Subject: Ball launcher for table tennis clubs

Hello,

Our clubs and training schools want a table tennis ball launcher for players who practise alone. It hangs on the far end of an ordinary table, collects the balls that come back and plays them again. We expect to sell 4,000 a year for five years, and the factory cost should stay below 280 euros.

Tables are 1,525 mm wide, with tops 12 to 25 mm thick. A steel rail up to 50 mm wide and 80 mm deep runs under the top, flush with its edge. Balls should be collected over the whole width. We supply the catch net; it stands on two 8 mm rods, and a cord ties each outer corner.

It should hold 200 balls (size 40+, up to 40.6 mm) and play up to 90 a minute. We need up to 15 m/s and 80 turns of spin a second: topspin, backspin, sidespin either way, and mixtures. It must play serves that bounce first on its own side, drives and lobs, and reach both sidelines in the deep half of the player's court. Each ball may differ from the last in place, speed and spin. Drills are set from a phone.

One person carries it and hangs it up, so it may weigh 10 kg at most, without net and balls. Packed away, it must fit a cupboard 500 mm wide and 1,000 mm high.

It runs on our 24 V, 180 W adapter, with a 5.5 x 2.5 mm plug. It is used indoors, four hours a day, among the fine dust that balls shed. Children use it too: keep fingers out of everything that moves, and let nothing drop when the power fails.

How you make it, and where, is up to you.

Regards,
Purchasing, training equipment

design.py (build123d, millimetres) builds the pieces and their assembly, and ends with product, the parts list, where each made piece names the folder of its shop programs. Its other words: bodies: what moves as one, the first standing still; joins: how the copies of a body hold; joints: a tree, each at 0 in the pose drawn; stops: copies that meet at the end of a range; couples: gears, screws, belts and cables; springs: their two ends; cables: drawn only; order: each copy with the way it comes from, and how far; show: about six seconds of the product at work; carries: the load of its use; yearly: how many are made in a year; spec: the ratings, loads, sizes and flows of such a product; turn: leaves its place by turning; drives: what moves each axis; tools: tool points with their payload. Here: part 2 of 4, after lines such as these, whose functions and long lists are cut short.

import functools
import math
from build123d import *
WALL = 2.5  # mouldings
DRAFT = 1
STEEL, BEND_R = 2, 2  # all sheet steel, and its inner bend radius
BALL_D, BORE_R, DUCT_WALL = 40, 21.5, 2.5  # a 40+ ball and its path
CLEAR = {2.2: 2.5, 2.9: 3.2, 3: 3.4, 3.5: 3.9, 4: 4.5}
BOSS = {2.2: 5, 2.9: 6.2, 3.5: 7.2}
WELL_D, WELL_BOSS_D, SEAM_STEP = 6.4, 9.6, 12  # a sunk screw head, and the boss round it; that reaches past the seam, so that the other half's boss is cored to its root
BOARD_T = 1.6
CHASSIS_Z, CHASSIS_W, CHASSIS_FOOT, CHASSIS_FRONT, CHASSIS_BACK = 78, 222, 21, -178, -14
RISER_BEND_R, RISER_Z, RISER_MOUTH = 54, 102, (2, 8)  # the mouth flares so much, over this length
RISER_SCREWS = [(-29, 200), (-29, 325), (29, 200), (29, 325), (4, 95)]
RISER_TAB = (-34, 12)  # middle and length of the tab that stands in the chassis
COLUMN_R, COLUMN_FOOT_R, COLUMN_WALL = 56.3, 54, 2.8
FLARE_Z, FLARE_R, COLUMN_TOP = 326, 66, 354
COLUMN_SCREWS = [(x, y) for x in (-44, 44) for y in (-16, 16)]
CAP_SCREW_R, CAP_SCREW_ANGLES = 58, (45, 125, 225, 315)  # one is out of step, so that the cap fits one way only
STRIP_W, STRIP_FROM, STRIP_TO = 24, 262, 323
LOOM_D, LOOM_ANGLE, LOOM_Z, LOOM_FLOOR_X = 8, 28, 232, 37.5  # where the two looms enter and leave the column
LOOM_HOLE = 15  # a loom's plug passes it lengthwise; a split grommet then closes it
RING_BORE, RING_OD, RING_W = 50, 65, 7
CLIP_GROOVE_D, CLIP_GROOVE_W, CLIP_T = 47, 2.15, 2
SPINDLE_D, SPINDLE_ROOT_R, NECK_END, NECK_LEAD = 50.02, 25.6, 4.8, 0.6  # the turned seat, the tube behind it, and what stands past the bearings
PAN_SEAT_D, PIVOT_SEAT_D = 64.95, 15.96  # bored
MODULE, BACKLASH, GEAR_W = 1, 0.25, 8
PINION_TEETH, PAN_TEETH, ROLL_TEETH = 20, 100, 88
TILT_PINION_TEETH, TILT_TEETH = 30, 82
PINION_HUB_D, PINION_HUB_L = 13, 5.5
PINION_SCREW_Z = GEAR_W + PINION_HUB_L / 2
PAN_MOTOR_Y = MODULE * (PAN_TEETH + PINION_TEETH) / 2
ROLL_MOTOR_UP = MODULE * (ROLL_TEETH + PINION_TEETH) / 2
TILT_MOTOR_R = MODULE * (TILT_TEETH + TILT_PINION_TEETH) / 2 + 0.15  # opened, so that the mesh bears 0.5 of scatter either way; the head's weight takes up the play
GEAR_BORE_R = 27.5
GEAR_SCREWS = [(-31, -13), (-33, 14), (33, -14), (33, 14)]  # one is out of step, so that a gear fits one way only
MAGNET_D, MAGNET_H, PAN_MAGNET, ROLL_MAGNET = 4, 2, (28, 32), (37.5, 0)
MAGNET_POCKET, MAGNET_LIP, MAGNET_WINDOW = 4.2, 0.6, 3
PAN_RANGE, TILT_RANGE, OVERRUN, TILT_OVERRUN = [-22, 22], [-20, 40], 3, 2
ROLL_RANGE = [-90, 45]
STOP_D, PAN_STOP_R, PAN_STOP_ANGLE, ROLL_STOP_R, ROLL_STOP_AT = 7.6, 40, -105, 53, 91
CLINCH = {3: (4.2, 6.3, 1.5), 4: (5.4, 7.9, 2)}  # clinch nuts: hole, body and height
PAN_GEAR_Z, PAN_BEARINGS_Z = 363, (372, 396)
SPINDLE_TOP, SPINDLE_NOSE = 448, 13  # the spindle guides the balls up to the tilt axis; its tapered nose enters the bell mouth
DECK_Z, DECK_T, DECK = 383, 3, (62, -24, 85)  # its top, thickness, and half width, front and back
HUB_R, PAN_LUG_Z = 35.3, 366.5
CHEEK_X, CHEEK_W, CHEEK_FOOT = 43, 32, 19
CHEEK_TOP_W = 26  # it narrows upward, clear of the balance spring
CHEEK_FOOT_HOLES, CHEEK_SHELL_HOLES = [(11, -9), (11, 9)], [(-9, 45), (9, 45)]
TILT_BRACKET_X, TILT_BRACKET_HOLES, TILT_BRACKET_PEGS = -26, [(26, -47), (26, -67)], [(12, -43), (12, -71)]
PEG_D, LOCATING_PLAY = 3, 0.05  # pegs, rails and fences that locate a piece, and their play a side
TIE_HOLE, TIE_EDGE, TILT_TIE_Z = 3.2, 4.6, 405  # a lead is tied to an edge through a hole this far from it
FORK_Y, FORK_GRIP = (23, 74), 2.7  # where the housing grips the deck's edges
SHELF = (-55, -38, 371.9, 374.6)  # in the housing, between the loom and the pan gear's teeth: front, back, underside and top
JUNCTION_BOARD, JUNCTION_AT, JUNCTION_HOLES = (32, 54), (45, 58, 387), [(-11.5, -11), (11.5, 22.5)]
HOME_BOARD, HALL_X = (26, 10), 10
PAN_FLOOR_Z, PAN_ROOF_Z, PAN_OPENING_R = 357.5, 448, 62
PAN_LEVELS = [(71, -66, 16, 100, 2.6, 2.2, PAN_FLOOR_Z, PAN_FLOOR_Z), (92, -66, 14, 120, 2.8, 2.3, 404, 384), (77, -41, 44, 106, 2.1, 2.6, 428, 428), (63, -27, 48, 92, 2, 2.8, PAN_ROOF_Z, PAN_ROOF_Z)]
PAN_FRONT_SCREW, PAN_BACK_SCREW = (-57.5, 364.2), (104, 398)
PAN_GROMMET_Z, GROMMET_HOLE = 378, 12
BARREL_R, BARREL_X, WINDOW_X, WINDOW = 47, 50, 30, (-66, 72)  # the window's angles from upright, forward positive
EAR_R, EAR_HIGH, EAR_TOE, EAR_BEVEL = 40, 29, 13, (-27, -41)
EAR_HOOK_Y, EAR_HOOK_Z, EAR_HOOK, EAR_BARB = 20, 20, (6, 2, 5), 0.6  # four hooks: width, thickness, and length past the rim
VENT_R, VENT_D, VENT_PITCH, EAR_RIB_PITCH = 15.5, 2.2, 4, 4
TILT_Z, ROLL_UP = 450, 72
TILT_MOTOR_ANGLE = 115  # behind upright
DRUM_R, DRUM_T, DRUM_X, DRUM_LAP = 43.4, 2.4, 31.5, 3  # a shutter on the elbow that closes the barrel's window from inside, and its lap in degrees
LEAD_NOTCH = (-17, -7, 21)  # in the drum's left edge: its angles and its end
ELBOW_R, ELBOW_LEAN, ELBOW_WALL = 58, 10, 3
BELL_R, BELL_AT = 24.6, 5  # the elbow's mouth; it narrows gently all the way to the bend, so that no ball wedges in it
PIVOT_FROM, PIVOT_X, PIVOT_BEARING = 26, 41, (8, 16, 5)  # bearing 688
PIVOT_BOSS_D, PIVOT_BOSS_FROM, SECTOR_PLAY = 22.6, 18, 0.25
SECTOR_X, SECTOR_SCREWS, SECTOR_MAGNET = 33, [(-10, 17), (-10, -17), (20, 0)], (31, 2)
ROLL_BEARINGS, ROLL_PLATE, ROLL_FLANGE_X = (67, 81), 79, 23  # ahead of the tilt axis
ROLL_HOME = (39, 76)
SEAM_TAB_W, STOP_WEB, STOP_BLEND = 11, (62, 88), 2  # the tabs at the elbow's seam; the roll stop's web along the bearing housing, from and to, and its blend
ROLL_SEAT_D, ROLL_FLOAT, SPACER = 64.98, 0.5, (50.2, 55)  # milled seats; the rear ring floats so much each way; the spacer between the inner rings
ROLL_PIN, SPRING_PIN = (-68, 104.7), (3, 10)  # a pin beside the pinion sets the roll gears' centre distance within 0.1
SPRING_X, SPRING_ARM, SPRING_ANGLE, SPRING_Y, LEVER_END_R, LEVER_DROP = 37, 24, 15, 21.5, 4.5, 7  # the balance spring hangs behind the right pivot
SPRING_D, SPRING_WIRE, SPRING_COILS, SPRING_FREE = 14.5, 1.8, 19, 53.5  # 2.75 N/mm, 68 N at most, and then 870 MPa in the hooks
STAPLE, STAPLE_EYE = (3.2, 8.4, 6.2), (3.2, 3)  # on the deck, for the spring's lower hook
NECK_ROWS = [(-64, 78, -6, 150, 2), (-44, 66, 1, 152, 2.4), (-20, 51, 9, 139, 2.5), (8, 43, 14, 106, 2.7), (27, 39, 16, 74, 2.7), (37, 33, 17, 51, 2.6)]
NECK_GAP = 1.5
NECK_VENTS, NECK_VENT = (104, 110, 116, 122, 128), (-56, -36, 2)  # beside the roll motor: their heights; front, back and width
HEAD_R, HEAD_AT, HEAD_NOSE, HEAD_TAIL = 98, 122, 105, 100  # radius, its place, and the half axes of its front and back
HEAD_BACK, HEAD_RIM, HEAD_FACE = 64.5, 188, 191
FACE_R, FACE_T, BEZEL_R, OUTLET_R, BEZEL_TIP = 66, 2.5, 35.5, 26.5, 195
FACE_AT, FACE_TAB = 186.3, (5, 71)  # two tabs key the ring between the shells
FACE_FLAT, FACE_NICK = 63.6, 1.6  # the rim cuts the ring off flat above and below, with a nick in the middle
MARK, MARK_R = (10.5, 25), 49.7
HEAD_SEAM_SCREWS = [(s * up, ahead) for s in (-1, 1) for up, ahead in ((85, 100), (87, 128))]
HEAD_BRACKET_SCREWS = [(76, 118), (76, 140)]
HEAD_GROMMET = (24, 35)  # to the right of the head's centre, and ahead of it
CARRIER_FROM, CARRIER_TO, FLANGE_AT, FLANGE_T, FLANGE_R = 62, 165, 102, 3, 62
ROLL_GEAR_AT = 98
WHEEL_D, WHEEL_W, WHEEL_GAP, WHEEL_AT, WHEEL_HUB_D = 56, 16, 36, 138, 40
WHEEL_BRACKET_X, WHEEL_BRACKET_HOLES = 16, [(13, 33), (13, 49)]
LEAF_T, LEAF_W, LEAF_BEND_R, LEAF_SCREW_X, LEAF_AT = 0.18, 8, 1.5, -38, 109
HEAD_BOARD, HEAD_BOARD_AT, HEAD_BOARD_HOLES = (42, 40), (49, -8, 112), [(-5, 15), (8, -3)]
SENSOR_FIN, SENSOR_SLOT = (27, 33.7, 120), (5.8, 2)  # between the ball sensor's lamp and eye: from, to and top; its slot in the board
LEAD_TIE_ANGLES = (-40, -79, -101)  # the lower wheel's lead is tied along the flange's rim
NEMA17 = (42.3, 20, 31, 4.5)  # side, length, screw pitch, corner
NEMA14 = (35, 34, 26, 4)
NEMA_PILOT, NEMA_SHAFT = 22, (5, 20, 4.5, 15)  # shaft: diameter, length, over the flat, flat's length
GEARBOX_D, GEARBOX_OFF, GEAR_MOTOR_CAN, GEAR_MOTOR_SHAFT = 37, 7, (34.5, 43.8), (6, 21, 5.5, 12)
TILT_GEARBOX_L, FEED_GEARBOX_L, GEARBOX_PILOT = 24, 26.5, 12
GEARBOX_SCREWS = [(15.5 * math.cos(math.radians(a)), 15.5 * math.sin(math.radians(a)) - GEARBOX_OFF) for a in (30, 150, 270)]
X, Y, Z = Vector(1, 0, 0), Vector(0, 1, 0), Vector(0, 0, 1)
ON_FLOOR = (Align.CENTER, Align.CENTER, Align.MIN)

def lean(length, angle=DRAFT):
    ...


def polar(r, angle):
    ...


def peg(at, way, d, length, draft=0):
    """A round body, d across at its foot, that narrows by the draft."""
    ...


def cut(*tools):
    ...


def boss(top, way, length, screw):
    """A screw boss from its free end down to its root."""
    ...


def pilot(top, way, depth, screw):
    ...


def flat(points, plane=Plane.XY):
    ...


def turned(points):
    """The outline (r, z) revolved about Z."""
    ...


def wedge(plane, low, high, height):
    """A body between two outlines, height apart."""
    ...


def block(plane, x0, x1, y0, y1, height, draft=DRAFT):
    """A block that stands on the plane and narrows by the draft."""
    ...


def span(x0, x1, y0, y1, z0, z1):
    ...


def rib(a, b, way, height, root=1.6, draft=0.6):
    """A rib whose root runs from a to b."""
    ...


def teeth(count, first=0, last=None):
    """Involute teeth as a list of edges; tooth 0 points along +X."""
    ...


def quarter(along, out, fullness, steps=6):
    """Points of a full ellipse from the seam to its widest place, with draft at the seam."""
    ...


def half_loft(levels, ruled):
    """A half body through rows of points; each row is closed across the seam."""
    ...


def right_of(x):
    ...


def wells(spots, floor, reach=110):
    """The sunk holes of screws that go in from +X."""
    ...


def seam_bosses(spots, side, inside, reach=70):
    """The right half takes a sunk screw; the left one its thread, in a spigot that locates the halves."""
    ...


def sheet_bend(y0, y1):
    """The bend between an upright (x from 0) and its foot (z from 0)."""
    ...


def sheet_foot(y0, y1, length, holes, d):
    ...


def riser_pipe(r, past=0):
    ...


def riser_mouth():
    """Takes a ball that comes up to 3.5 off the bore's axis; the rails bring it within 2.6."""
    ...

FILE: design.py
def riser_half(side):
    r, bend = BORE_R + DUCT_WALL, RISER_Z + RISER_BEND_R
    with BuildPart() as half:
        add(riser_pipe(r))
        with BuildSketch(Plane.YZ):  # the flange at the seam, with the foot and its tab
            Polygon((-r - 9, bend + 10), (-r, bend), (-RISER_BEND_R + 8, RISER_Z), (-RISER_BEND_R + 8, CHASSIS_Z), (-4, CHASSIS_Z), (r + 9, RISER_Z + 20), (r + 9, COLUMN_TOP - 14), (-r - 9, COLUMN_TOP - 14), align=None)
            with Locations((RISER_TAB[0], CHASSIS_Z)):
                Rectangle(RISER_TAB[1], 2 * STEEL)
        extrude(amount=DUCT_WALL)
        cut(riser_pipe(BORE_R, 1), riser_mouth())
        add(right_of(0), mode=Mode.INTERSECT)
        cut(wedge(Plane.XZ.offset(-50), *[[(-1, COLUMN_TOP), (30, COLUMN_TOP - 0.4), (30, COLUMN_TOP + 5), (-1, COLUMN_TOP + 5)]] * 2, 100))
        cut(wedge(Plane.XY.offset(CHASSIS_Z - 5), *[[(-1, -RISER_BEND_R), (30, 0.4 - RISER_BEND_R), (30, -70), (-1, -70)]] * 2, 60))
        for y, z in RISER_SCREWS:
            if side > 0:
                cut(peg((0, y, z), X, CLEAR[2.9], DUCT_WALL))
            else:
                add(boss((8, y, z), -X, 7, 2.9))
                cut(pilot((0, y, z), X, 8, 2.9))
        if side < 0:
            mirror(about=Plane.YZ, mode=Mode.REPLACE)
    return half.part


def make_riser_right():
    return riser_half(1)


def make_riser_left():
    return riser_half(-1)


@functools.cache
def column_body(wall):
    top = (FLARE_R - wall * 1.2, COLUMN_TOP - 1.5 + wall * 0.2)
    with BuildPart() as body:
        with BuildSketch(Plane.XZ):
            with BuildLine():
                shaft = Line((COLUMN_FOOT_R - wall, CHASSIS_Z + wall), (COLUMN_R - wall, FLARE_Z + wall * 0.1))
                TangentArc(shaft @ 1, top, tangent=shaft % 1)
                Polyline(top, (top[0] + 0.1, COLUMN_TOP + wall), (0, COLUMN_TOP + wall), (0, CHASSIS_Z + wall), shaft @ 0)
            make_face()
        revolve(axis=Axis.Z)
    return body.part


def strip_prism(grow):
    with BuildPart() as prism:
        with BuildSketch(Plane.XZ.offset(40)):
            with Locations((0, (STRIP_FROM + STRIP_TO) / 2)):
                SlotOverall(STRIP_TO - STRIP_FROM + 2 * grow, STRIP_W + 2 * grow, rotation=90)
        extrude(amount=30)
    return prism.part


def column_notch():
    """Passes over the riser."""
    r = BORE_R + DUCT_WALL + 1.5
    return block(Plane.XY.offset(CHASSIS_Z - 1), -r, r, -70, r + 9, RISER_Z + r + 2 - CHASSIS_Z, 0.6)


CAP_SCREWS = [polar(CAP_SCREW_R, a) for a in CAP_SCREW_ANGLES]
LOOM_EXIT_R = COLUMN_FOOT_R + (COLUMN_R - COLUMN_FOOT_R) * (LOOM_Z - CHASSIS_Z) / (FLARE_Z - CHASSIS_Z)
LOOM_EXITS = {s: Plane((*polar(LOOM_EXIT_R, s * LOOM_ANGLE - 90), LOOM_Z), x_dir=Z, z_dir=polar(1, s * LOOM_ANGLE - 90)) for s in (1, -1)}


def column_moulding():
    with BuildPart() as column:
        add(column_body(0))
        cut(column_body(COLUMN_WALL), column_notch(), strip_prism(0))
        for x, y in COLUMN_SCREWS:
            add([boss((x, y, CHASSIS_Z + 14), -Z, 13, 3.5), rib((x, y, CHASSIS_Z + 1), Vector(x, y).normalized() * (COLUMN_FOOT_R - 1.5) + Z * (CHASSIS_Z + 1), Z, 12, 2.2)])
            cut(pilot((x, y, CHASSIS_Z), Z, 14, 3.5))
        cut(*[peg((x, 0, CHASSIS_Z), Z, LOOM_HOLE + 5, COLUMN_WALL) for x in (-LOOM_FLOOR_X, LOOM_FLOOR_X)])
        for x, y in CAP_SCREWS:
            add(boss((x, y, COLUMN_TOP), -Z, 24, 2.9) & column_body(COLUMN_WALL / 2))
            cut(pilot((x, y, COLUMN_TOP), -Z, 9, 2.9))
    return column.part


def make_column():
    with BuildPart() as column:
        add(column_moulding())
        cut(*[peg(face.origin + face.z_dir, -face.z_dir, LOOM_HOLE, 6) for face in LOOM_EXITS.values()])
    return column.part


def make_column_strip():
    """A trim in the column's front; it is glued in from inside by its flange."""
    with BuildPart() as strip:
        add((column_body(0) - column_body(COLUMN_WALL + 1.2)) & strip_prism(-0.15))
        add((column_body(COLUMN_WALL) - column_body(COLUMN_WALL + 1.2)) & strip_prism(2.5))
    return strip.part


def bearing_neck(first, last):
    """The outside of a spindle that takes two bearings 6810 against a shoulder at first, and a circlip DIN 471 50 x 2 at last."""
    way, r, groove = math.copysign(1, last - first), SPINDLE_D / 2, CLIP_GROOVE_D / 2
    steps = [(r, 0), (groove, 0), (groove, CLIP_GROOVE_W), (r, CLIP_GROOVE_W), (r, NECK_END - NECK_LEAD), (r - NECK_LEAD, NECK_END)]
    return [(SPINDLE_ROOT_R, first), (r, first), *[(radius, last + way * past) for radius, past in steps]]


def make_column_cap():
    """Closes the column, and carries the pan gear and the hollow pan spindle."""
    seat, clip, top = PAN_BEARINGS_Z[0] - COLUMN_TOP, PAN_BEARINGS_Z[1] + RING_W - COLUMN_TOP, SPINDLE_TOP - COLUMN_TOP
    socket, gear = BORE_R + DUCT_WALL + 0.15, PAN_GEAR_Z - COLUMN_TOP
    with BuildPart() as cap:
        add(turned([(BORE_R + 0.4, 0), (socket, 0), (socket + 0.2, -7), (socket + 0.8, -8), (socket + 2.4, -8), (socket + 2.7, 0), (FLARE_R - 1, 0), (FLARE_R - 1 - lean(WALL), WALL), (SPINDLE_ROOT_R + 0.2, WALL), *bearing_neck(seat, clip), (RING_BORE / 2 - 1.1, top - SPINDLE_NOSE), (BORE_R + 1, top), (BORE_R - 0.5, top)]))
        for k in range(8):
            a = 45 * k
            add(rib((*polar(RING_BORE / 2 - 1, a), 1), (*polar(GEAR_BORE_R - 0.1, a), 1), Z, seat - 1, 2.2))
            add(rib((*polar(RING_BORE / 2 - 1, a), 1), (*polar(FLARE_R - 14, a), 1), Z, gear - 1.5, 2))
        for x, y in GEAR_SCREWS:
            add(boss((x, y, gear), -Z, gear - 1, 2.9))
            cut(pilot((x, y, gear), -Z, gear - 1.2, 2.9))
        cut(*[peg((x, y, 0), Z, CLEAR[2.9], WALL) for x, y in CAP_SCREWS])
    return cap.part


# ---------------------------------------------------------------- gears


def magnet_seat(x, y):
    """The pocket's rim is heat-staked over the magnet."""
    add(peg((x, y, 1), Z, STOP_D, GEAR_W - 1, DRAFT))
    cut(peg((x, y, GEAR_W - MAGNET_LIP), -Z, MAGNET_POCKET, MAGNET_H), peg((x, y, GEAR_W), -Z, MAGNET_WINDOW, MAGNET_H), peg((x, y, 0), Z, 3, GEAR_W - MAGNET_H - 2.1, DRAFT))


def past(reach, width, r):
    """The angles at which two stops stand from a lug; width lies between their middles when they touch."""
    return [end + s * (OVERRUN + math.degrees(math.asin(width / r))) for end, s in zip(reach, (-1, 1))]


def ring_gear(count, magnet, stops=()):
    """A gap between two teeth lies toward +Y and -Y."""
    with BuildPart() as gear:
        extrude(Face(Wire(teeth(count))).rotate(Axis.Z, 180 / count), amount=GEAR_W, dir=Z)
        cut(peg((0, 0, WALL), Z, MODULE * count - 7.5, GEAR_W, -2), peg((0, 0, 0), Z, 2 * GEAR_BORE_R, WALL))
        cut(*[peg((x, y, 0), Z, CLEAR[2.9], WALL) for x, y in GEAR_SCREWS])
        magnet_seat(*magnet)
        for x, y in stops:
            add(peg((x, y, 1), Z, STOP_D, GEAR_W - 1, DRAFT))
            cut(peg((x, y, 0), Z, 3, GEAR_W - 2, DRAFT))
    return gear.part


def make_pan_gear():
    return ring_gear(PAN_TEETH, PAN_MAGNET, [polar(PAN_STOP_R, PAN_STOP_ANGLE + a) for a in past(PAN_RANGE, STOP_D, PAN_STOP_R)])


def make_roll_gear():
    return ring_gear(ROLL_TEETH, ROLL_MAGNET)


def pinion(count, bore):
    """A set screw bears on the shaft's flat; a tooth points toward +Y and -Y."""
    with BuildPart() as gear:
        extrude(Face(Wire(teeth(count))).rotate(Axis.Z, 90), amount=GEAR_W, dir=Z)
        add(peg((0, 0, GEAR_W), Z, PINION_HUB_D, PINION_HUB_L))
        chamfer(gear.faces().sort_by(Axis.Z)[-1].edges(), 0.3)
        cut(peg((0, 0, 0), Z, bore, GEAR_W + PINION_HUB_L), peg((0, 0, PINION_SCREW_Z), Y, 3, PINION_HUB_D))  # reamed; tapped M3
    return gear.part


def make_pinion():
    return pinion(PINION_TEETH, NEMA_SHAFT[0])


def make_tilt_pinion():
    return pinion(TILT_PINION_TEETH, GEAR_MOTOR_SHAFT[0])


def make_tilt_sector():
    """Centred on the elbow's left pivot boss: X is the link's Y, and Y points down."""
    step, mesh = 360 / TILT_TEETH, TILT_MOTOR_ANGLE - 90
    first, last = -12, 7  # teeth to each side of the pinion, for 40 degrees up and 20 down
    edges = [e.rotate(Axis.Z, mesh + step / 2) for e in teeth(TILT_TEETH, first, last)]
    rim = Wire(edges)
    with BuildPart() as sector:
        with BuildSketch():
            add(Face(Wire([*edges, Edge.make_line(rim @ 0, (0, 0)), Edge.make_line(rim @ 1, (0, 0))])))
        extrude(amount=GEAR_W)
        cut(peg((0, 0, WALL + 0.5), Z, MODULE * TILT_TEETH - 8.5, GEAR_W, -2))
        add(peg((0, 0, 0), Z, 50, WALL + 0.5))
        cut(peg((0, 0, 0), Z, PIVOT_BOSS_D - 2 * lean(SECTOR_X - PIVOT_BOSS_FROM, 0.6) + SECTOR_PLAY, GEAR_W), *[peg((y, -z, 0), Z, CLEAR[2.9], GEAR_W) for y, z in SECTOR_SCREWS])
        magnet_seat(SECTOR_MAGNET[0], -SECTOR_MAGNET[1])
    return sector.part


# ---------------------------------------------------------------- pan link

NEMA17_SCREWS, NEMA14_SCREWS = ([(x * motor[2] / 2, y * motor[2] / 2) for x in (-1, 1) for y in (-1, 1)] for motor in (NEMA17, NEMA14))
CHEEK_SCREWS = [(s * (CHEEK_X + x), y) for s in (-1, 1) for x, y in CHEEK_FOOT_HOLES]
TILT_BRACKET_SCREWS = [(TILT_BRACKET_X - x, -y) for x, y in TILT_BRACKET_HOLES]
TILT_OUT = Vector(0, *polar(1, 90 - TILT_MOTOR_ANGLE))  # from the tilt axis to its motor
TILT_MOTOR = Plane(Vector(TILT_BRACKET_X, 0, TILT_Z) + TILT_OUT * TILT_MOTOR_R, x_dir=X.cross(TILT_OUT) * -1, z_dir=-X)
PAN_HOME = Plane(Vector(*PAN_MAGNET, DECK_Z - DECK_T - 3) + Vector(0.8, -0.6) * HALL_X, x_dir=(-0.8, 0.6, 0), z_dir=-Z)
TILT_HOME = Plane((WALL + 1 - BARREL_X, SECTOR_MAGNET[0], TILT_Z + SECTOR_MAGNET[1] - HALL_X), x_dir=Z, z_dir=X)


def home_fence(seat, below):
    """Two posts beside a home board's edges, so that it can't turn about its screw; they stand so far below its seat."""
    edge = HOME_BOARD[1] / 2 + LOCATING_PLAY - lean(below, 0.55)
    return [block(seat.offset(-below), -12, -6, *sorted((s * edge, s * (edge + 2))), below + BOARD_T, 0.55) for s in (-1, 1)]


def staple_eye():
    """Open through the deck, so that a core pin forms it."""
    x, y = STAPLE[0] / 2 + 0.2, STAPLE_EYE[0] / 2
    return Pos(SPRING_X, SPRING_Y) * block(Plane.XY.offset(STAPLE_EYE[1]), -x, x, -y, y, -STAPLE_EYE[1] - DECK_T, -DRAFT)


def make_pan_frame():
    """From the deck's top: a hub for two bearings 6810, and seats for both motors and the cheeks."""
    half, front, back = DECK
    low, high = PAN_BEARINGS_Z[0] - DECK_Z, PAN_BEARINGS_Z[1] + RING_W - DECK_Z
    seat = PAN_SEAT_D / 2
    with BuildPart() as frame:
        with BuildSketch() as deck:
            with Locations((0, (front + back) / 2)):
                Rectangle(2 * half, back - front)
            fillet(deck.vertices().group_by(Axis.Y)[-1], 8)
            fillet(deck.vertices().group_by(Axis.Y)[0], 5)
        extrude(amount=-DECK_T)
        add(turned([(0, low), (HUB_R - 0.2, low), (HUB_R, -DECK_T / 2), (HUB_R - 0.3, high), (0, high)]))
        cut(turned([(0, low), (seat + 0.5, low), (seat, low + 0.5), (seat, low + RING_W), (seat - 1.3, low + RING_W), (seat - 1.5, -DECK_T / 2), (seat - 1.3, high - RING_W), (seat, high - RING_W), (seat, high - 0.5), (seat + 0.5, high), (0, high)]))
        for s in (-1, 1):
            add([rib((s * 20, 27.5, -1), (s * 20, back - 2, -1), -Z, 8, 2), rib((s * (HUB_R - 1), 0, -1), (s * (half - 1), 0, -1), -Z, 9, 2)])
        lug = Plane((0, 0, -DECK_T / 2), x_dir=polar(1, PAN_STOP_ANGLE), z_dir=Z)  # runs between the pan gear's two stops
        add(block(lug, seat + 1.2, PAN_STOP_R + 4, -STOP_D / 2 - 0.2, STOP_D / 2 + 0.2, PAN_LUG_Z - DECK_Z + DECK_T / 2))
        cut(block(lug, HUB_R + 1.5, PAN_STOP_R + 1.5, -1.5, 1.5, -12))
        add(Pos(SPRING_X, SPRING_Y) * block(Plane.XY, -STAPLE[0] / 2, STAPLE[0] / 2, -STAPLE[1] / 2, STAPLE[1] / 2, STAPLE[2]))
        cut(staple_eye())
        for x, y in CHEEK_SCREWS + TILT_BRACKET_SCREWS:
            add(boss((x, y, -10), Z, 9, 3.5))
            cut(pilot((x, y, 0), -Z, 10, 3.5))
        for x, y in JUNCTION_HOLES:
            top = Vector(JUNCTION_AT) + (x, y, -DECK_Z)
            add(boss(top, -Z, top.Z + 1, 2.9))
            cut(pilot(top, -Z, top.Z + DECK_T, 2.9))
        add(boss(PAN_HOME.origin - Z * DECK_Z, Z, 4, 2.2))
        cut(pilot(PAN_HOME.origin - Z * DECK_Z, Z, DECK_T + 3, 2.2))
        add([Pos(0, 0, -DECK_Z) * post for post in home_fence(PAN_HOME, 4)])
        # Each cheek slides in between two rails, and the tilt motor's bracket drops on two pegs: they set the tilt gears' centre distance within 0.2.
        edge = CHEEK_W / 2 + LOCATING_PLAY
        rail = [(CHEEK_X + 3, edge), (half - 3, edge), (half - 1, edge + 1), (half - 1, edge + 2), (CHEEK_X + 3, edge + 2)]
        add([wedge(Plane.XY, *[[(sx * x, sy * y) for x, y in rail]] * 2, STEEL) for sx in (-1, 1) for sy in (-1, 1)])
        for x, y in TILT_BRACKET_PEGS:
            add(Pos(TILT_BRACKET_X - x, -y) * turned([(0, 0), (PEG_D / 2, 0), (PEG_D / 2, STEEL), (PEG_D / 2 - 0.5, STEEL + 0.8), (0, STEEL + 0.8)]))
        cut(peg((0, PAN_MOTOR_Y, 0), -Z, NEMA_PILOT + 0.2, DECK_T), *[peg((x, PAN_MOTOR_Y + y, 0), -Z, CLEAR[3], DECK_T) for x, y in NEMA17_SCREWS])
    return frame.part


def make_cheek():
    low = STEEL + BEND_R
    top = low + TILT_Z - DECK_Z + 8
    with BuildPart() as cheek:
        with BuildSketch(Plane.YZ) as upright:
            Polygon((-CHEEK_W / 2, low), (CHEEK_W / 2, low), (CHEEK_TOP_W / 2, top), (-CHEEK_TOP_W / 2, top), align=None)
            fillet(upright.vertices().group_by(Axis.Y)[-1], 12)
            with Locations((0, TILT_Z - DECK_Z)):
                Circle(3, mode=Mode.SUBTRACT)  # reamed for the tilt pin
            with Locations(*CHEEK_SHELL_HOLES):
                Circle(CLINCH[3][0] / 2, mode=Mode.SUBTRACT)
        extrude(amount=STEEL)
        add(sheet_foot(-CHEEK_W / 2, CHEEK_W / 2, CHEEK_FOOT, CHEEK_FOOT_HOLES, CLEAR[3.5]))
    return cheek.part


TILT_PIN = ((6 - 0.03, STEEL - 0.2), (10.5, CHEEK_X - PIVOT_X), (PIVOT_BEARING[0] - 0.01, PIVOT_BEARING[2]))  # spigot, collar and journal: diameter and length


def make_tilt_pin():
    """From the collar's outer face; tapped M4 right through."""
    (spigot, spigot_l), (collar, collar_l), (journal, journal_l) = TILT_PIN
    with BuildPart() as pin:
        add([peg((0, 0, 0), -Z, spigot, spigot_l), peg((0, 0, 0), Z, collar, collar_l), peg((0, 0, collar_l), Z, journal, journal_l)])
        chamfer([pin.edges().group_by(Axis.Z)[k][0] for k in (0, -1)], 0.3)
        Hole(2)
    return pin.part


def make_tilt_motor_bracket():
    to_sheet = lambda x, y: (-(p := TILT_MOTOR.from_local_coords((x, y))).Y, p.Z - DECK_Z)
    middle, half = to_sheet(0, -GEARBOX_OFF), GEARBOX_D / 2 + 1.5
    with BuildPart() as bracket:
        with BuildSketch(Plane.YZ):
            with Locations(middle):
                Circle(half)
                Rectangle(2 * half, middle[1] - STEEL - BEND_R, align=(Align.CENTER, Align.MAX))
            with Locations((0, TILT_Z - DECK_Z)):
                Circle(DRUM_R + 1.4, mode=Mode.SUBTRACT)
            with Locations(to_sheet(0, 0)):
                Circle(GEARBOX_PILOT / 2, mode=Mode.SUBTRACT)  # reamed
            with Locations((middle[0] + half - TIE_EDGE, TILT_TIE_Z - DECK_Z)):
                Circle(TIE_HOLE / 2, mode=Mode.SUBTRACT)
            with Locations(*[to_sheet(x, y) for x, y in GEARBOX_SCREWS]):
                Circle(CLEAR[3] / 2, mode=Mode.SUBTRACT)
        extrude(amount=STEEL)
        add(sheet_foot(middle[0] - half, middle[0] + half, 33, TILT_BRACKET_HOLES, CLEAR[3.5]))
        cut(*[peg((x, y, 0), Z, PEG_D + 2 * LOCATING_PLAY, STEEL) for x, y in TILT_BRACKET_PEGS])
    return bracket.part


@functools.cache
def pan_body(wall):
    """The right half of the pan housing with its barrel, or the room inside a wall. It starts a little past the seam."""
    grid = []
    for half, front, wide, back, n_front, n_back, z_front, z_back in PAN_LEVELS:
        plan = quarter(front - wide, half + 2, n_front) + quarter(back - wide, half + 2, n_back)[-2::-1]
        grid.append([Vector(x - 2, wide + y, z_front + (z_back - z_front) * (1 - math.cos(math.pi * (wide + y - front) / (back - front))) / 2) for x, y in plan])
    for level, way in ((0, 1), (-1, -1)):  # floor and roof have draft
        grid[level] = [p + Z * (way * lean(p.X)) for p in grid[level]]
    rows = []
    for i, row in enumerate(grid):
        rows.append([])
        for k, p in enumerate(row):
            along = Y.cross(Z) * (1 if k == 0 else -1) if k in (0, len(row) - 1) else row[k + 1] - row[k - 1]
            below, above = (along.cross(b - a).normalized() if a != b else Z * s for a, b, s in ((grid[max(i - 1, 0)][k], p, -1), (p, grid[min(i + 1, len(grid) - 1)][k], 1)))
            q = p - (below + above) * (wall / (1 + below.dot(above)))
            x = -2 - wall / 2 if k in (0, len(row) - 1) else q.X
            rows[-1].append(Vector(x, q.Y, {0: PAN_FLOOR_Z + wall + lean(x), len(grid) - 1: PAN_ROOF_Z - wall - lean(x)}.get(i, q.Z)))
    barrel = peg((-1 - wall / 4, 0, TILT_Z), X, 2 * (BARREL_R - wall), BARREL_X + 1 - wall * 0.75, 0.6)
    scoop = peg((BARREL_X - wall, 0, TILT_Z), X, 2 * (EAR_R + 0.6 + wall), 60, -2)
    return half_loft(rows, True) + barrel - scoop


def about_tilt(r, angle):
    """(y, z) from the tilt axis; the angle is from upright, forward positive."""
    return polar(r, 90 + angle)


def tilt_draft(x):
    """The degrees that an edge in the barrel draws in, so far from the seam."""
    return math.degrees(lean(x, 0.8) / BARREL_R)


def pan_openings():
    """For the column, the elbow and the loom. The window's edges are bevelled, so that the neck lifts a fingertip off them."""
    edge = ((30, 0), (BARREL_R - 1.5, 0), (BARREL_R + 0.5, 4), (70, 4))
    fans = [[*[about_tilt(r, WINDOW[0] - a + tilt_draft(x)) for r, a in edge], about_tilt(90, 5), *[about_tilt(r, WINDOW[1] + a - tilt_draft(x)) for r, a in edge[::-1]]] for x in (-5, WINDOW_X)]
    return [peg((0, 0, PAN_FLOOR_Z - 2), Z, 2 * PAN_OPENING_R, 2 + WALL + 1.5), wedge(Plane((-5, 0, TILT_Z), x_dir=Y, z_dir=X), *fans, WINDOW_X + 5), peg((0, -60, PAN_GROMMET_Z), -Y, GROMMET_HOLE, 15)]


def deck_fork(y):
    """A rib whose notch takes the deck's edge."""
    tip, low, high = DECK[0] - FORK_GRIP, DECK_Z - DECK_T - LOCATING_PLAY, DECK_Z + LOCATING_PLAY
    notch = [(tip - 0.1, low - 0.8), (tip + 0.8, low), (DECK[0] + 0.3, low), (DECK[0] + 0.3, high), (tip + 0.8, high), (tip - 0.1, high + 0.8)]
    return block(Plane.YZ.offset(100), y - 1.15, y + 1.15, low - 4, high + 3.6, tip - 100, 0.55) - wedge(Plane.XZ.offset(-y - 3), notch, notch, 6)

def pan_shell(side):
    with BuildPart() as shell:
        add(pan_body(0))
        cut(pan_body(WALL))
        add(right_of(0), mode=Mode.INTERSECT)
        cut(*pan_openings())
        for y, z in CHEEK_SHELL_HOLES:
            add(peg((CHEEK_X + STEEL, y, DECK_Z + z), X, 7, BARREL_X - CHEEK_X - STEEL - 1, -2))
            cut(peg((CHEEK_X, y, DECK_Z + z), X, CLEAR[3], 10))
        cut(peg((CHEEK_X, 0, TILT_Z), X, 24, 10), *[span(CHEEK_X, BARREL_X + 1, y - EAR_HOOK[0] / 2 - 0.2, y + EAR_HOOK[0] / 2 + 0.2, *sorted((TILT_Z + s * (EAR_HOOK_Z - EAR_HOOK[1] - EAR_BARB - 0.3), TILT_Z + s * EAR_HOOK_Z))) for y in (-EAR_HOOK_Y, EAR_HOOK_Y) for s in (-1, 1)])
        seam_bosses([PAN_BACK_SCREW], side, pan_body(WALL / 2))
        seam_bosses([PAN_FRONT_SCREW], -side, pan_body(WALL / 2))
        add([deck_fork(y) & pan_body(WALL / 2) for y in FORK_Y])
        if side > 0:
            front, back, low, high = SHELF
            add((block(Plane.YZ.offset(75), front, back, low, high, -75, 0.55) + block(Plane.YZ.offset(75), front - 20, back, low, high, GROMMET_HOLE - 75, 0.55)) & pan_body(WALL / 2))
        else:
            top = Vector(-TILT_HOME.origin.X, TILT_HOME.origin.Y, TILT_HOME.origin.Z)
            add([peg(top, X, BOSS[2.2], 6), *home_fence(Plane(top, x_dir=Z, z_dir=-X), 2)])
            cut(pilot(top, X, 6, 2.2))
            mirror(about=Plane.YZ, mode=Mode.REPLACE)
    return shell.part


def make_pan_shell_right():
    return pan_shell(1)


def make_pan_shell_left():
    return pan_shell(-1)


@functools.cache
def ear_body(wall):
    """Z points outward and Y backward; the face toes in, and is bevelled in front."""
    high = lambda y: EAR_HIGH + lean(y, EAR_TOE)
    side = [(EAR_BEVEL[1] + wall * 1.2 - 6, -10), (EAR_BEVEL[0] + wall * 0.6, high(EAR_BEVEL[0]) - wall * 0.9), (50, high(50) - wall), (50, -10)]
    with BuildPart() as body:
        add(peg((0, 0, -wall), Z, 2 * (EAR_R - wall), 50, 2))
        extrude(flat(side, Plane.YZ), amount=50, both=True, mode=Mode.INTERSECT)
    return body.part


def make_ear_cap():
    face = Plane((0, 0, EAR_HIGH), x_dir=X, z_dir=(0, -lean(1, EAR_TOE), 1))
    with BuildPart() as cap:
        add(ear_body(0))
        cut(ear_body(WALL))
        for k in range(-9, 10):  # fine ribs across the face
            groove = [(k * EAR_RIB_PITCH + x, z) for x, z in ((-1, 0.4), (1, 0.4), (0, -0.4))]
            cut(extrude(flat(groove, Plane(face.origin, x_dir=X, z_dir=-face.y_dir)), amount=50, both=True, mode=Mode.PRIVATE))
        vents = [(i * VENT_PITCH, (j + i % 2 / 2) * VENT_PITCH) for i in range(-4, 5) for j in range(-5, 5)]
        cut(*[peg((x, y, 10), Z, VENT_D, 30) for x, y in vents if math.hypot(x, y) < VENT_R])
        width, thick, length = EAR_HOOK
        barb = [(-thick, 0), (0, 0), (0, -WALL - 0.1), (EAR_BARB, -WALL - 0.1), (EAR_BARB, -WALL - 0.6), (-0.4, -length), (0.05 - thick, -length)]  # a blade under the rim prises the cap off
        for s, y in [(s, y) for s in (-1, 1) for y in (-EAR_HOOK_Y, EAR_HOOK_Y)]:
            add(block(Plane.XY, *sorted((s * (EAR_HOOK_Z - thick), s * (EAR_HOOK_Z + EAR_BARB + 0.1))), y - width / 2, y + width / 2, 45, -0.55) & ear_body(WALL / 2))
            add(wedge(Plane.XZ.offset(-y - width / 2), *[[(s * (EAR_HOOK_Z + x), z) for x, z in barb]] * 2, width))
    return cap.part


# ---------------------------------------------------------------- tilt link

ELBOW_STRAIGHT = (ROLL_UP - ELBOW_R * (1 - math.sin(math.radians(ELBOW_LEAN)))) / math.cos(math.radians(ELBOW_LEAN))
ELBOW_IN = Vector(0, *polar(1, 90 + ELBOW_LEAN))
ELBOW_INLET = Plane((0, 0, 0), x_dir=X, z_dir=ELBOW_IN)
ELBOW_CENTRE = ELBOW_IN * ELBOW_STRAIGHT - Vector(0, *polar(ELBOW_R, ELBOW_LEAN))


def beside_elbow(angle, side=1, off=5):
    """A screw's place on the outside (1) or inside (-1) of the bend, so far off its wall."""
    y, z = polar(ELBOW_R + side * (BORE_R + ELBOW_WALL + off), angle)
    return ELBOW_CENTRE.Y + y, ELBOW_CENTRE.Z + z


ELBOW_SCREWS = [beside_elbow(82), beside_elbow(38), (-sum(ROLL_BEARINGS) / 2 - RING_W / 2, ROLL_UP - RING_OD / 2 - 8), (-ROLL_BEARINGS[1] - 4.3, ROLL_UP + RING_OD / 2 + 7)]
ELBOW_PEGS = [beside_elbow(44), (9 - ROLL_STOP_AT, ROLL_UP - ROLL_STOP_R)]
ROLL_SEATS = [(ROLL_BEARINGS[0] - ROLL_FLOAT, ROLL_BEARINGS[0] + RING_W + ROLL_FLOAT), (ROLL_BEARINGS[1], ROLL_BEARINGS[1] + RING_W)]
ROLL_BRACKET_SCREWS = [beside_elbow(72), beside_elbow(61)]
LEVER_SCREWS = SECTOR_SCREWS[:2]
NECK_TAB_ANGLE = 58  # inside the bend
NECK_SCREWS, NECK_SEAT_X = [beside_elbow(50), beside_elbow(NECK_TAB_ANGLE, -1)], 14


def under_bell():
    """The pivots and the seats of sector and lever overhang the bell mouth. The room under them ends inside the drum, which is drafted the other way."""
    reach = BELL_R + 2 * ELBOW_WALL
    return ELBOW_INLET * span(-10, PIVOT_FROM, -reach, reach, -50, BELL_AT + 0.9)


def elbow_duct(wall):
    """Bell mouth, bend and bearing housing; with no wall, the room in them."""
    r, seat = BORE_R + wall, ROLL_SEAT_D / 2
    end, start = ROLL_SEATS[1][1] + 1.5, -ELBOW_CENTRE.Y
    bell = turned([(0, BELL_AT + bool(wall) * 0.4), (BELL_R + wall, BELL_AT + bool(wall) * 0.9), (r, ELBOW_STRAIGHT), (0, ELBOW_STRAIGHT)])
    bend = Solid.revolve(Face(Wire.make_circle(r, ELBOW_INLET.offset(ELBOW_STRAIGHT))), 90 - ELBOW_LEAN, Axis(ELBOW_CENTRE, X))
    if wall:
        housing = [(0, start - 3.5), (BORE_R, start - 3.5), (seat + wall, start - 1.5), (seat + wall, end - 0.2), (0, end + 0.5)]
    else:
        grooves = [point for a, b in ROLL_SEATS for point in ((seat - 1.4, a - 0.05), (seat, a), (seat, b), (seat - 1.4, b + 0.05))]
        housing = [(0, start), (BORE_R, start), (seat - 1.4, start + 0.8), *grooves, (seat - 1.4, end + 1), (0, end + 1)]
    return [ELBOW_INLET * bell, bend, Pos(0, 0, ROLL_UP) * Rot(90, 0, 0) * turned(housing)]


def band(r0, r1, a0, a1, x0, x1):
    """A piece of a ring about the tilt axis, which narrows from x0 to x1."""
    ends = []
    for x in (x0, x1):
        e, turn = lean(abs(x - x0), 0.55), tilt_draft(abs(x - x0))
        inner, outer = ([Vector(x, *about_tilt(r, a)) for a in (a0 + turn, (a0 + a1) / 2, a1 - turn)] for r in (r0 + e, r1 - e))
        ends.append(Wire([Edge.make_three_point_arc(*inner), Edge.make_line(inner[2], outer[2]), Edge.make_three_point_arc(*outer[::-1]), Edge.make_line(outer[0], inner[0])]))
    return Solid.make_loft(ends, True)


def drum():
    """The shutter laps both edges of the window at every tilt; its two ribs meet those edges, and are the tilt's hard stops."""
    down, up = TILT_RANGE[0] - TILT_OVERRUN, TILT_RANGE[1] + TILT_OVERRUN
    back, front = WINDOW[0] + up, WINDOW[1] + down
    ribs = [band(DRUM_R - 1.5, BARREL_R, a, a + 4, 0, WINDOW_X - 2) for a in (back, front - 4)]
    return [band(DRUM_R - DRUM_T, DRUM_R, WINDOW[0] + down - DRUM_LAP, WINDOW[1] + up + DRUM_LAP, 0, DRUM_X), *ribs]


def elbow_half(side):
    _, od, width = PIVOT_BEARING
    with BuildPart() as half:
        add(elbow_duct(ELBOW_WALL))
        add(drum())
        with BuildSketch(Plane.YZ) as flanges:  # flanges at the seam
            with BuildLine():
                outer = [beside_elbow(a) for a in (82, 60, 38)]
                ThreePointArc(*outer)
                offset(amount=5.5)
            make_face()
            SlotArc(Edge.make_line(NECK_SCREWS[1], beside_elbow(NECK_TAB_ANGLE, -1, 0)), SEAM_TAB_W)
            SlotArc(Edge.make_line(ELBOW_SCREWS[3], (ELBOW_SCREWS[3][0], ROLL_UP + RING_OD / 2)), 7.4)
            knee, toe, root = ELBOW_PEGS[1], (-ROLL_STOP_AT - 2, ROLL_UP - ROLL_STOP_R), ROLL_UP - RING_OD / 2
            SlotArc(Edge.make_line(knee, toe), SEAM_TAB_W)  # the lug that the carrier's stops meet, and its web
            Polygon((-STOP_WEB[1], root), (-STOP_WEB[1], knee[1]), Vector(knee) + Vector(polar(SEAM_TAB_W / 2, -40)), (-STOP_WEB[0], root - ELBOW_WALL), (-STOP_WEB[0], root), align=None)
            fillet(flanges.vertices().sort_by_distance((-STOP_WEB[1], knee[1] + SEAM_TAB_W / 2, 0))[0], STOP_BLEND)
        extrude(amount=ELBOW_WALL)
        add([peg((PIVOT_BOSS_FROM, 0, 0), X, PIVOT_BOSS_D, PIVOT_X - PIVOT_BOSS_FROM, 0.6) - under_bell(), wedge(Plane.YZ.offset(22), [(-2.8, 9), (-0.4, 9.4), (-5, 36), (-7.4, 35.6)], [(-2.6, 9), (-0.6, 9.4), (-1, 11.4), (-3, 11)], 10)])
        for y, z in NECK_SCREWS:
            add(boss((NECK_SEAT_X, y, z), -X, NECK_SEAT_X - 1, 2.9))
        add(peg((PIVOT_FROM, 0, 0), X, 50, ELBOW_WALL) & ELBOW_INLET * span(0, 50, -50, 50, -50, 2))
        if side > 0:
            add([boss((SPRING_X - STEEL / 2, y, z), -X, 15, 2.9) - under_bell() for y, z in LEVER_SCREWS])
            add([boss((ROLL_FLANGE_X - STEEL, y, z), -X, ROLL_FLANGE_X - STEEL, 2.9) for y, z in (*ROLL_BRACKET_SCREWS, ROLL_PIN)])
            add([boss((ROLL_HOME[0], -ROLL_HOME[1], ROLL_UP), -X, 5, 2.2), *home_fence(Plane((ROLL_HOME[0], -ROLL_HOME[1], ROLL_UP), x_dir=-Y, z_dir=X), 5.5)])
        else:
            add([*[boss((SECTOR_X, y, z), -X, 13, 2.9) - under_bell() for y, z in SECTOR_SCREWS], *[boss((8, y, z), -X, 7, 2.9) for y, z in ELBOW_SCREWS]])
        cut(*elbow_duct(0))
        add(right_of(0), mode=Mode.INTERSECT)
        cut(peg((PIVOT_X, 0, 0), -X, PIVOT_SEAT_D, width), peg((PIVOT_X, 0, 0), -X, od + 0.8, 0.45, 45), peg((PIVOT_X - width, 0, 0), -X, od - 2.2, PIVOT_X - width - PIVOT_FROM - 2, DRAFT))
        cut(*[pilot((NECK_SEAT_X, y, z), -X, NECK_SEAT_X - 2, 2.9) for y, z in NECK_SCREWS])
        if side > 0:
            cut(*[peg((0, y, z), X, CLEAR[2.9], ELBOW_WALL) for y, z in ELBOW_SCREWS], pilot((ROLL_HOME[0], -ROLL_HOME[1], ROLL_UP), -X, 5.8, 2.2))
            cut(*[pilot((ROLL_FLANGE_X - STEEL, y, z), -X, 17, 2.9) for y, z in ROLL_BRACKET_SCREWS], *[pilot((SPRING_X - STEEL / 2, y, z), -X, 9, 2.9) for y, z in LEVER_SCREWS])
            cut(peg((ROLL_FLANGE_X - STEEL, *ROLL_PIN), -X, SPRING_PIN[0], 6.8), *[peg((0, y, z), X, PEG_D + 2 * LOCATING_PLAY, ELBOW_WALL) for y, z in ELBOW_PEGS])
        else:
            cut(band(DRUM_R - DRUM_T - 1, DRUM_R + 1, *LEAD_NOTCH[:2], DRUM_X + 0.1, LEAD_NOTCH[2]))
            add([body for y, z in ELBOW_PEGS for body in (peg((0, y, z), -X, PEG_D, 2), peg((-2, y, z), -X, PEG_D, 0.8, 30))])
            cut(*[pilot((0, y, z), X, 8, 2.9) for y, z in ELBOW_SCREWS], *[pilot((SECTOR_X, y, z), -X, 7, 2.9) for y, z in SECTOR_SCREWS])
            mirror(about=Plane.YZ, mode=Mode.REPLACE)
    return half.part


def make_bearing_spacer():
    """Between the roll bearings' inner rings: the rear one is pressed home against it."""
    with BuildPart() as spacer:
        Cylinder(SPACER[1] / 2, ROLL_BEARINGS[1] - ROLL_BEARINGS[0] - RING_W, align=ON_FLOOR)
        Hole(SPACER[0] / 2)
    return spacer.part


def make_elbow_right():
    return elbow_half(1)


def make_elbow_left():
    return elbow_half(-1)


LEVER_EYE = polar(SPRING_ARM, SPRING_ANGLE)
SPRING_FOOT = Vector(SPRING_X, SPRING_Y, DECK_Z + STAPLE_EYE[1] - SPRING_WIRE / 2 - 0.2)
SPRING_TOP = Vector(SPRING_X, LEVER_EYE[0], TILT_Z + LEVER_EYE[1] - (CLEAR[2.9] - SPRING_WIRE) / 2 + 0.1)
SPRING_L = (SPRING_TOP - SPRING_FOOT).length


def make_spring_lever():
    """On the elbow's right side: X is the link's Y, and Y points up."""
    with BuildPart() as lever:
        with BuildSketch() as outline:
            Circle(PIVOT_BEARING[1])
            Rectangle(2 * PIVOT_BEARING[1], 2 * PIVOT_BEARING[1], align=(Align.MAX, Align.CENTER), mode=Mode.INTERSECT)  # open behind, where the spring passes
            knee = (LEVER_EYE[0], LEVER_EYE[1] + LEVER_DROP)
            for ends in (*[((0, 0), spot) for spot in LEVER_SCREWS], (LEVER_SCREWS[0], knee), (knee, LEVER_EYE)):
                SlotArc(Edge.make_line(*ends), 2 * LEVER_END_R)
            fillet(outline.vertices().filter_by(lambda v: abs(math.hypot(v.X, v.Y) - PIVOT_BEARING[1]) < 0.01 and v.X < -10 and abs(v.Y) > 0.01), 2)
            Circle(PIVOT_BEARING[1] / 2 + 3.6, mode=Mode.SUBTRACT)
            with Locations(*LEVER_SCREWS, LEVER_EYE):
                Circle(CLEAR[2.9] / 2, mode=Mode.SUBTRACT)
        extrude(amount=STEEL)
    return lever.part


def make_balance_spring():
    """Hooked, with grease, in the lever and the deck's staple while the head is raised and it is nearly slack. It carries all but 0.3 to 0.4 N m of the head, and that rest takes up the gears' play."""
    with BuildPart() as spring:
        Cylinder(SPRING_D / 2, SPRING_L, align=ON_FLOOR)
        Hole(SPRING_D / 2 - SPRING_WIRE)
    return spring.part


def make_roll_motor_bracket():
    """From the motor's axis, at the flange's outer face: X points backward and Y down."""
    half, reach, motor = NEMA14[0] / 2 + 0.5, STEEL + BEND_R, ROLL_UP + ROLL_MOTOR_UP
    *holes, pin = [(y + ROLL_PLATE, motor - z) for y, z in (*ROLL_BRACKET_SCREWS, ROLL_PIN)]
    with BuildPart() as bracket:
        with BuildSketch(Plane.YZ) as plate:
            with Locations((0, reach)):
                Rectangle(2 * half, ROLL_FLANGE_X + half - reach, align=(Align.CENTER, Align.MIN))
            fillet(plate.vertices().group_by(Axis.Y)[-1], 4)
            with Locations((0, ROLL_FLANGE_X)):
                Circle(NEMA_PILOT / 2 + 0.1, mode=Mode.SUBTRACT)
                with Locations(*NEMA14_SCREWS):
                    Circle(CLEAR[3] / 2, mode=Mode.SUBTRACT)
        extrude(amount=STEEL)
        with BuildSketch() as flange:
            (x0, y0), (x1, y1) = holes
            Polygon((reach, -half), (12, -half), (x1 + 6, y1 - 6), (x1 + 6, y1 + 6), (x0 - 8, y0 + 6), (22, pin[1] + 3.5), (reach + 2, pin[1] + 3.5), (reach + 2, half), (reach, half), align=None)
            fillet(flange.vertices().filter_by_position(Axis.X, 10, 100), 4)
            with Locations(pin):
                Circle(SPRING_PIN[0] / 2, mode=Mode.SUBTRACT)  # reamed
            with Locations(*holes):
                Circle(CLEAR[2.9] / 2, mode=Mode.SUBTRACT)
        extrude(amount=STEEL)
        add(sheet_bend(-half, half))
    return bracket.part


@functools.cache
def neck_body(wall):
    """The right half of the neck, or the room inside a wall."""
    rows = []
    for k, (y, half, low, high, n) in enumerate(NECK_ROWS):
        before, after = NECK_ROWS[max(k - 1, 0)], NECK_ROWS[min(k + 1, len(NECK_ROWS) - 1)]
        side, under, over = (wall * math.hypot(1, (after[i] - before[i]) / (after[0] - before[0])) for i in (1, 2, 3))
        if k == len(NECK_ROWS) - 1:
            y, side, under, over = y - wall, side / 2, wall, over / 5
        low, high, past = low + under, high - over, 2 + wall / 2
        points = quarter((low - high) / 2, half - side + past, n) + quarter((high - low) / 2, half - side + past, n)[-2::-1]
        rows.append([Vector(x - past, y - lean(x) * (k == len(NECK_ROWS) - 1), (low + high) / 2 + z) for x, z in points])
    return half_loft(rows, False)


def neck_openings():
    """It rides over the barrel, and ends just behind the head."""
    front = NECK_GAP - HEAD_BACK
    return [peg((-5, 0, 0), X, 2 * (BARREL_R + NECK_GAP), 100, 0.6), wedge(Plane.XY.offset(-20), *[[(-5, front - 0.1), (90, front + 0.9), (90, -90), (-5, -90)]] * 2, 200)]


def neck_vents():
    front, back, width = NECK_VENT
    return [block(Plane.YZ.offset(25), front, back, z - width / 2, z + width / 2, 60, -0.6) for z in NECK_VENTS]


def neck_half(side):
    with BuildPart() as half:
        add(neck_body(0))
        cut(neck_body(WALL), *neck_openings())
        add(right_of(0), mode=Mode.INTERSECT)
        for y, z in NECK_SCREWS:
            add(peg((NECK_SEAT_X, y, z), X, WELL_BOSS_D, 60, -0.6) & neck_body(WALL / 2))
            cut(peg((NECK_SEAT_X, y, z), X, CLEAR[2.9], 5))
        cut(*wells(NECK_SCREWS, NECK_SEAT_X + WALL), *neck_vents())
        if side < 0:
            mirror(about=Plane.YZ, mode=Mode.REPLACE)
    return half.part


def make_neck_right():
    return neck_half(1)


def make_neck_left():
    return neck_half(-1)


# ---------------------------------------------------------------- head: Z runs ahead along the roll axis, Y is up


def head_radius(ahead, wall=0):
    return (HEAD_R - wall) * math.sqrt(1 - ((ahead - HEAD_AT) / ((HEAD_NOSE if ahead > HEAD_AT else HEAD_TAIL) - wall)) ** 2)


@functools.cache
def head_body(wall):
    back, rim = HEAD_BACK - wall, HEAD_RIM - wall * 0.9
    stations = [back, 80, 100, HEAD_AT, 145, 168, rim]
    with BuildPart() as body:
        with BuildSketch(Plane.XZ):
            with BuildLine():
                skin = Spline(*[(head_radius(s, wall), s) for s in stations])
                Polyline(skin @ 1, (FACE_R - 4, HEAD_FACE + 1 - wall * 1.1), (0, HEAD_FACE + 1 - wall * 1.1), (0, back + 2 * (not wall) * -1), skin @ 0)
            make_face()
        revolve(axis=Axis.Z)
    return body.part.rotate(Axis.Z, 180)


HEAD_GROMMET_AT = Vector(HEAD_GROMMET[0], -math.sqrt(head_radius(HEAD_AT + HEAD_GROMMET[1]) ** 2 - HEAD_GROMMET[0] ** 2), HEAD_AT + HEAD_GROMMET[1])
HEAD_GROMMET_OUT = Vector(HEAD_GROMMET_AT.X, HEAD_GROMMET_AT.Y, HEAD_GROMMET[1] * (HEAD_R / HEAD_NOSE) ** 2).normalized()


def face_flats(z, grow):
    """What the rim covers of the face ring above and below; the edges have the shells' draft."""
    edge = FACE_FLAT - grow
    return [wedge(Plane.XY.offset(z), *[[(x, s * y) for x, y in ((-30, edge - 0.3), (0, edge + 0.2), (30, edge - 0.3), (30, 80), (-30, 80))]] * 2, 30) for s in (-1, 1)]


def head_moulding(side):
    with BuildPart() as shell:
        add(head_body(0))
        cut(head_body(WALL))
        add(turned([(FACE_FLAT - 1, FACE_AT), (FACE_R, FACE_AT), (FACE_R + 20, FACE_AT - 1), (FACE_R + 20, HEAD_FACE), (FACE_FLAT - 1, HEAD_FACE)]).rotate(Axis.Z, 180) & head_body(WALL / 2))
        cut(peg((0, 0, FACE_AT - 10), Z, 2 * FACE_R, 30) - face_flats(FACE_AT, 0), peg((0, 0, FACE_AT - 3), Z, 2 * FACE_R + 5.6, FACE_T + 2.1))  # the face ring lies in this rebate
        cut(span(-1, FACE_TAB[0] / 2 + 0.1, -FACE_TAB[1] - 0.2, FACE_TAB[1] + 0.2, FACE_AT - 3, FACE_AT + FACE_T - 0.9))
        add(right_of(0), mode=Mode.INTERSECT)
        seam_bosses(HEAD_SEAM_SCREWS, side, head_body(WALL / 2))
        if side > 0:
            for up, ahead in HEAD_BRACKET_SCREWS:
                add(peg((WHEEL_BRACKET_X + STEEL, up, ahead), X, WELL_BOSS_D, 60, -0.6) & head_body(WALL / 2))
                cut(peg((WHEEL_BRACKET_X, up, ahead), X, CLEAR[3], 10))
            cut(*wells(HEAD_BRACKET_SCREWS, WHEEL_BRACKET_X + STEEL + 3))
        else:
            for up, ahead in HEAD_BRACKET_SCREWS:  # two pegs on crossed ribs stand in the lower wheel's bracket
                foot, high = Vector(WHEEL_BRACKET_X + STEEL, -up, ahead), 50
                post = [peg(foot, X, CLINCH[3][0] - 0.2, high, -0.55), *[rib(foot + X * high - way * 6, foot + X * high + way * 6, -X, high, 2.3, 0.55) for way in (Y, Z)]]
                add([*[body & head_body(WALL / 2) for body in post], peg(foot, -X, CLINCH[3][0] - 0.2, STEEL + 1, 2)])
            mirror(about=Plane.YZ, mode=Mode.REPLACE)
    return shell.part


def make_head_shell_right():
    with BuildPart() as shell:
        add(head_moulding(1))
        cut(peg(HEAD_GROMMET_AT - HEAD_GROMMET_OUT * 5, HEAD_GROMMET_OUT, LOOM_HOLE, 10))
    return shell.part


def make_head_shell_left():
    return head_moulding(-1)


def make_face_ring():
    with BuildPart() as ring:
        add(turned([(BEZEL_R + 0.45, 0), (FACE_R + 2.6, 0), (FACE_R + 2.6, FACE_T - 1.1), (FACE_R - 0.2, FACE_T - 1), (FACE_R - 0.3, FACE_T + 0.5), (BEZEL_R + 0.5, FACE_T + 0.5)]))
        with BuildSketch():
            with Locations((0, -MARK_R), (0, MARK_R)):
                SlotOverall(MARK[1], MARK[0], rotation=90)
        extrude(amount=FACE_T + 1, mode=Mode.SUBTRACT)
        cut(*face_flats(FACE_T - 1.1, 0.2), *[span(-FACE_NICK / 2, FACE_NICK / 2, *sorted((s * MARK_R, s * FACE_R)), FACE_T - 1.1, FACE_T + 1) for s in (-1, 1)])
        add([span(-FACE_TAB[0] / 2, FACE_TAB[0] / 2, *sorted((s * (FACE_R + 1), s * FACE_TAB[1])), 0, FACE_T - 1.1) for s in (-1, 1)])
    return ring.part


def make_face_mark():
    """Shows the plane of the wheels; it is glued in from behind."""
    with BuildPart() as mark:
        with BuildSketch():
            SlotOverall(MARK[1] - 0.2, MARK[0] - 0.2, rotation=90)
        extrude(amount=FACE_T + 0.5)
        with BuildSketch():
            RectangleRounded(MARK[0] + 5, MARK[1] - 8, 2)
        extrude(amount=-1.6)
        with BuildSketch(Plane.XY.offset(-1.6)):
            SlotOverall(MARK[1] - 11, MARK[0] - 4, rotation=90)
        extrude(amount=2.4, taper=2, mode=Mode.SUBTRACT)
    return mark.part


def make_bezel():
    tip = BEZEL_TIP - FACE_AT
    with BuildPart() as bezel:
        with BuildSketch(Plane.XZ) as section:
            Polygon((OUTLET_R, tip - WALL), (BEZEL_R - 2.6, tip - WALL), (BEZEL_R - 2.4, -2), (BEZEL_R + 2, -2), (BEZEL_R + 2, 0), (BEZEL_R, 0), (BEZEL_R - 0.2, tip), (OUTLET_R, tip), align=None)
            fillet(section.vertices().group_by(Axis.Y)[-1], 1.2)
        revolve(axis=Axis.Z)
    return bezel.part


def make_muzzle():
    """From the end of the carrier, whose four tongues it holds together."""
    length, socket = BEZEL_TIP - WALL - CARRIER_TO, BORE_R + DUCT_WALL + 0.1
    with BuildPart() as muzzle:
        with BuildSketch(Plane.XZ):
            Polygon((BORE_R + 0.6, 0), (socket, 0), (socket + 0.1, -4), (socket + 0.6, -5), (socket + 1.8, -5), (socket + 2, 0), (socket + 1.9 + 0.3, 8), (OUTLET_R + 2.2, length), (OUTLET_R, length), (socket - 0.4, 8), align=None)
        revolve(axis=Axis.Z)
    return muzzle.part


def carrier_slots():
    """For both wheels, with room to slide each off its shaft, and for the ball spring and the ball sensor."""
    front, wheel, deep = Plane.XY.offset(CARRIER_TO + 1), WHEEL_W / 2 + 2, WHEEL_AT - 22 - CARRIER_TO
    aside = [block(front, *sorted((0, -30 * s)), *sorted((s * (WHEEL_GAP / 2 - 1), 30 * s)), deep, 0.6) for s in (-1, 1)]
    return [block(front, -wheel, wheel, -30, 30, deep, 0.6), *aside, block(front, -30, 30, -LEAF_W / 2 - 1.5, LEAF_W / 2 + 1.5, LEAF_AT - 1 - CARRIER_TO, 0.6)]


WHEEL_BRACKET_SCREWS = [(s * (WHEEL_BRACKET_X + x), s * y) for s in (1, -1) for x, y in WHEEL_BRACKET_HOLES]


def make_wheel_carrier():
    shoulder, front = ROLL_BEARINGS[1] + RING_W, FLANGE_AT + FLANGE_T
    with BuildPart() as carrier:
        add(turned([(BORE_R + 0.5, CARRIER_FROM + 0.2), (BORE_R - 0.2, front - 1.5), (BORE_R + 0.4, CARRIER_TO), (BORE_R + DUCT_WALL, CARRIER_TO), (BORE_R + DUCT_WALL + 0.6, front), (FLANGE_R, front), (FLANGE_R, FLANGE_AT), (SPINDLE_ROOT_R + 0.15, FLANGE_AT), *bearing_neck(shoulder, ROLL_BEARINGS[0])]))
        cut(*carrier_slots())
        add([rib((*polar(RING_BORE / 2 - 1, 45 * k), FLANGE_AT + 1), (*polar(GEAR_BORE_R - 0.1, 45 * k), FLANGE_AT + 1), -Z, FLANGE_AT + 1 - shoulder, 2.2) for k in range(8)])
        add(rib((SENSOR_FIN[0], 0, front - 1), (SENSOR_FIN[1], 0, front - 1), Z, SENSOR_FIN[2] - front + 1))
        cut(*[peg((*polar(FLANGE_R - TIE_EDGE, a), FLANGE_AT), Z, TIE_HOLE, FLANGE_T) for a in LEAD_TIE_ANGLES])
        for x, y in [(x, -y) for x, y in GEAR_SCREWS]:
            add([boss((x, y, ROLL_GEAR_AT), Z, FLANGE_AT + 1 - ROLL_GEAR_AT, 2.9), boss((x, y, front + 2), -Z, 3, 2.9)])
            cut(pilot((x, y, ROLL_GEAR_AT), Z, front + 2 - ROLL_GEAR_AT, 2.9))
        for top in [Vector(LEAF_SCREW_X, 0, LEAF_AT), *[Vector(HEAD_BOARD_AT) + (x, y, 0) for x, y in HEAD_BOARD_HOLES]]:
            add(boss(top, -Z, top.Z - front + 1, 2.9))
            cut(pilot(top, -Z, top.Z - FLANGE_AT, 2.9))
        for x, y in [polar(ROLL_STOP_R, -90 - a) for a in past(ROLL_RANGE, STOP_D / 2 + ELBOW_WALL, ROLL_STOP_R)]:
            add(peg((x, y, ROLL_STOP_AT), Z, STOP_D, FLANGE_AT + 1 - ROLL_STOP_AT, -0.6))
            cut(peg((x, y, front), -Z, 3.4, front - ROLL_STOP_AT - 2.5, 0.6))
        cut(*[peg((x, y, FLANGE_AT), Z, CLEAR[3], FLANGE_T) for x, y in WHEEL_BRACKET_SCREWS])
    return carrier.part
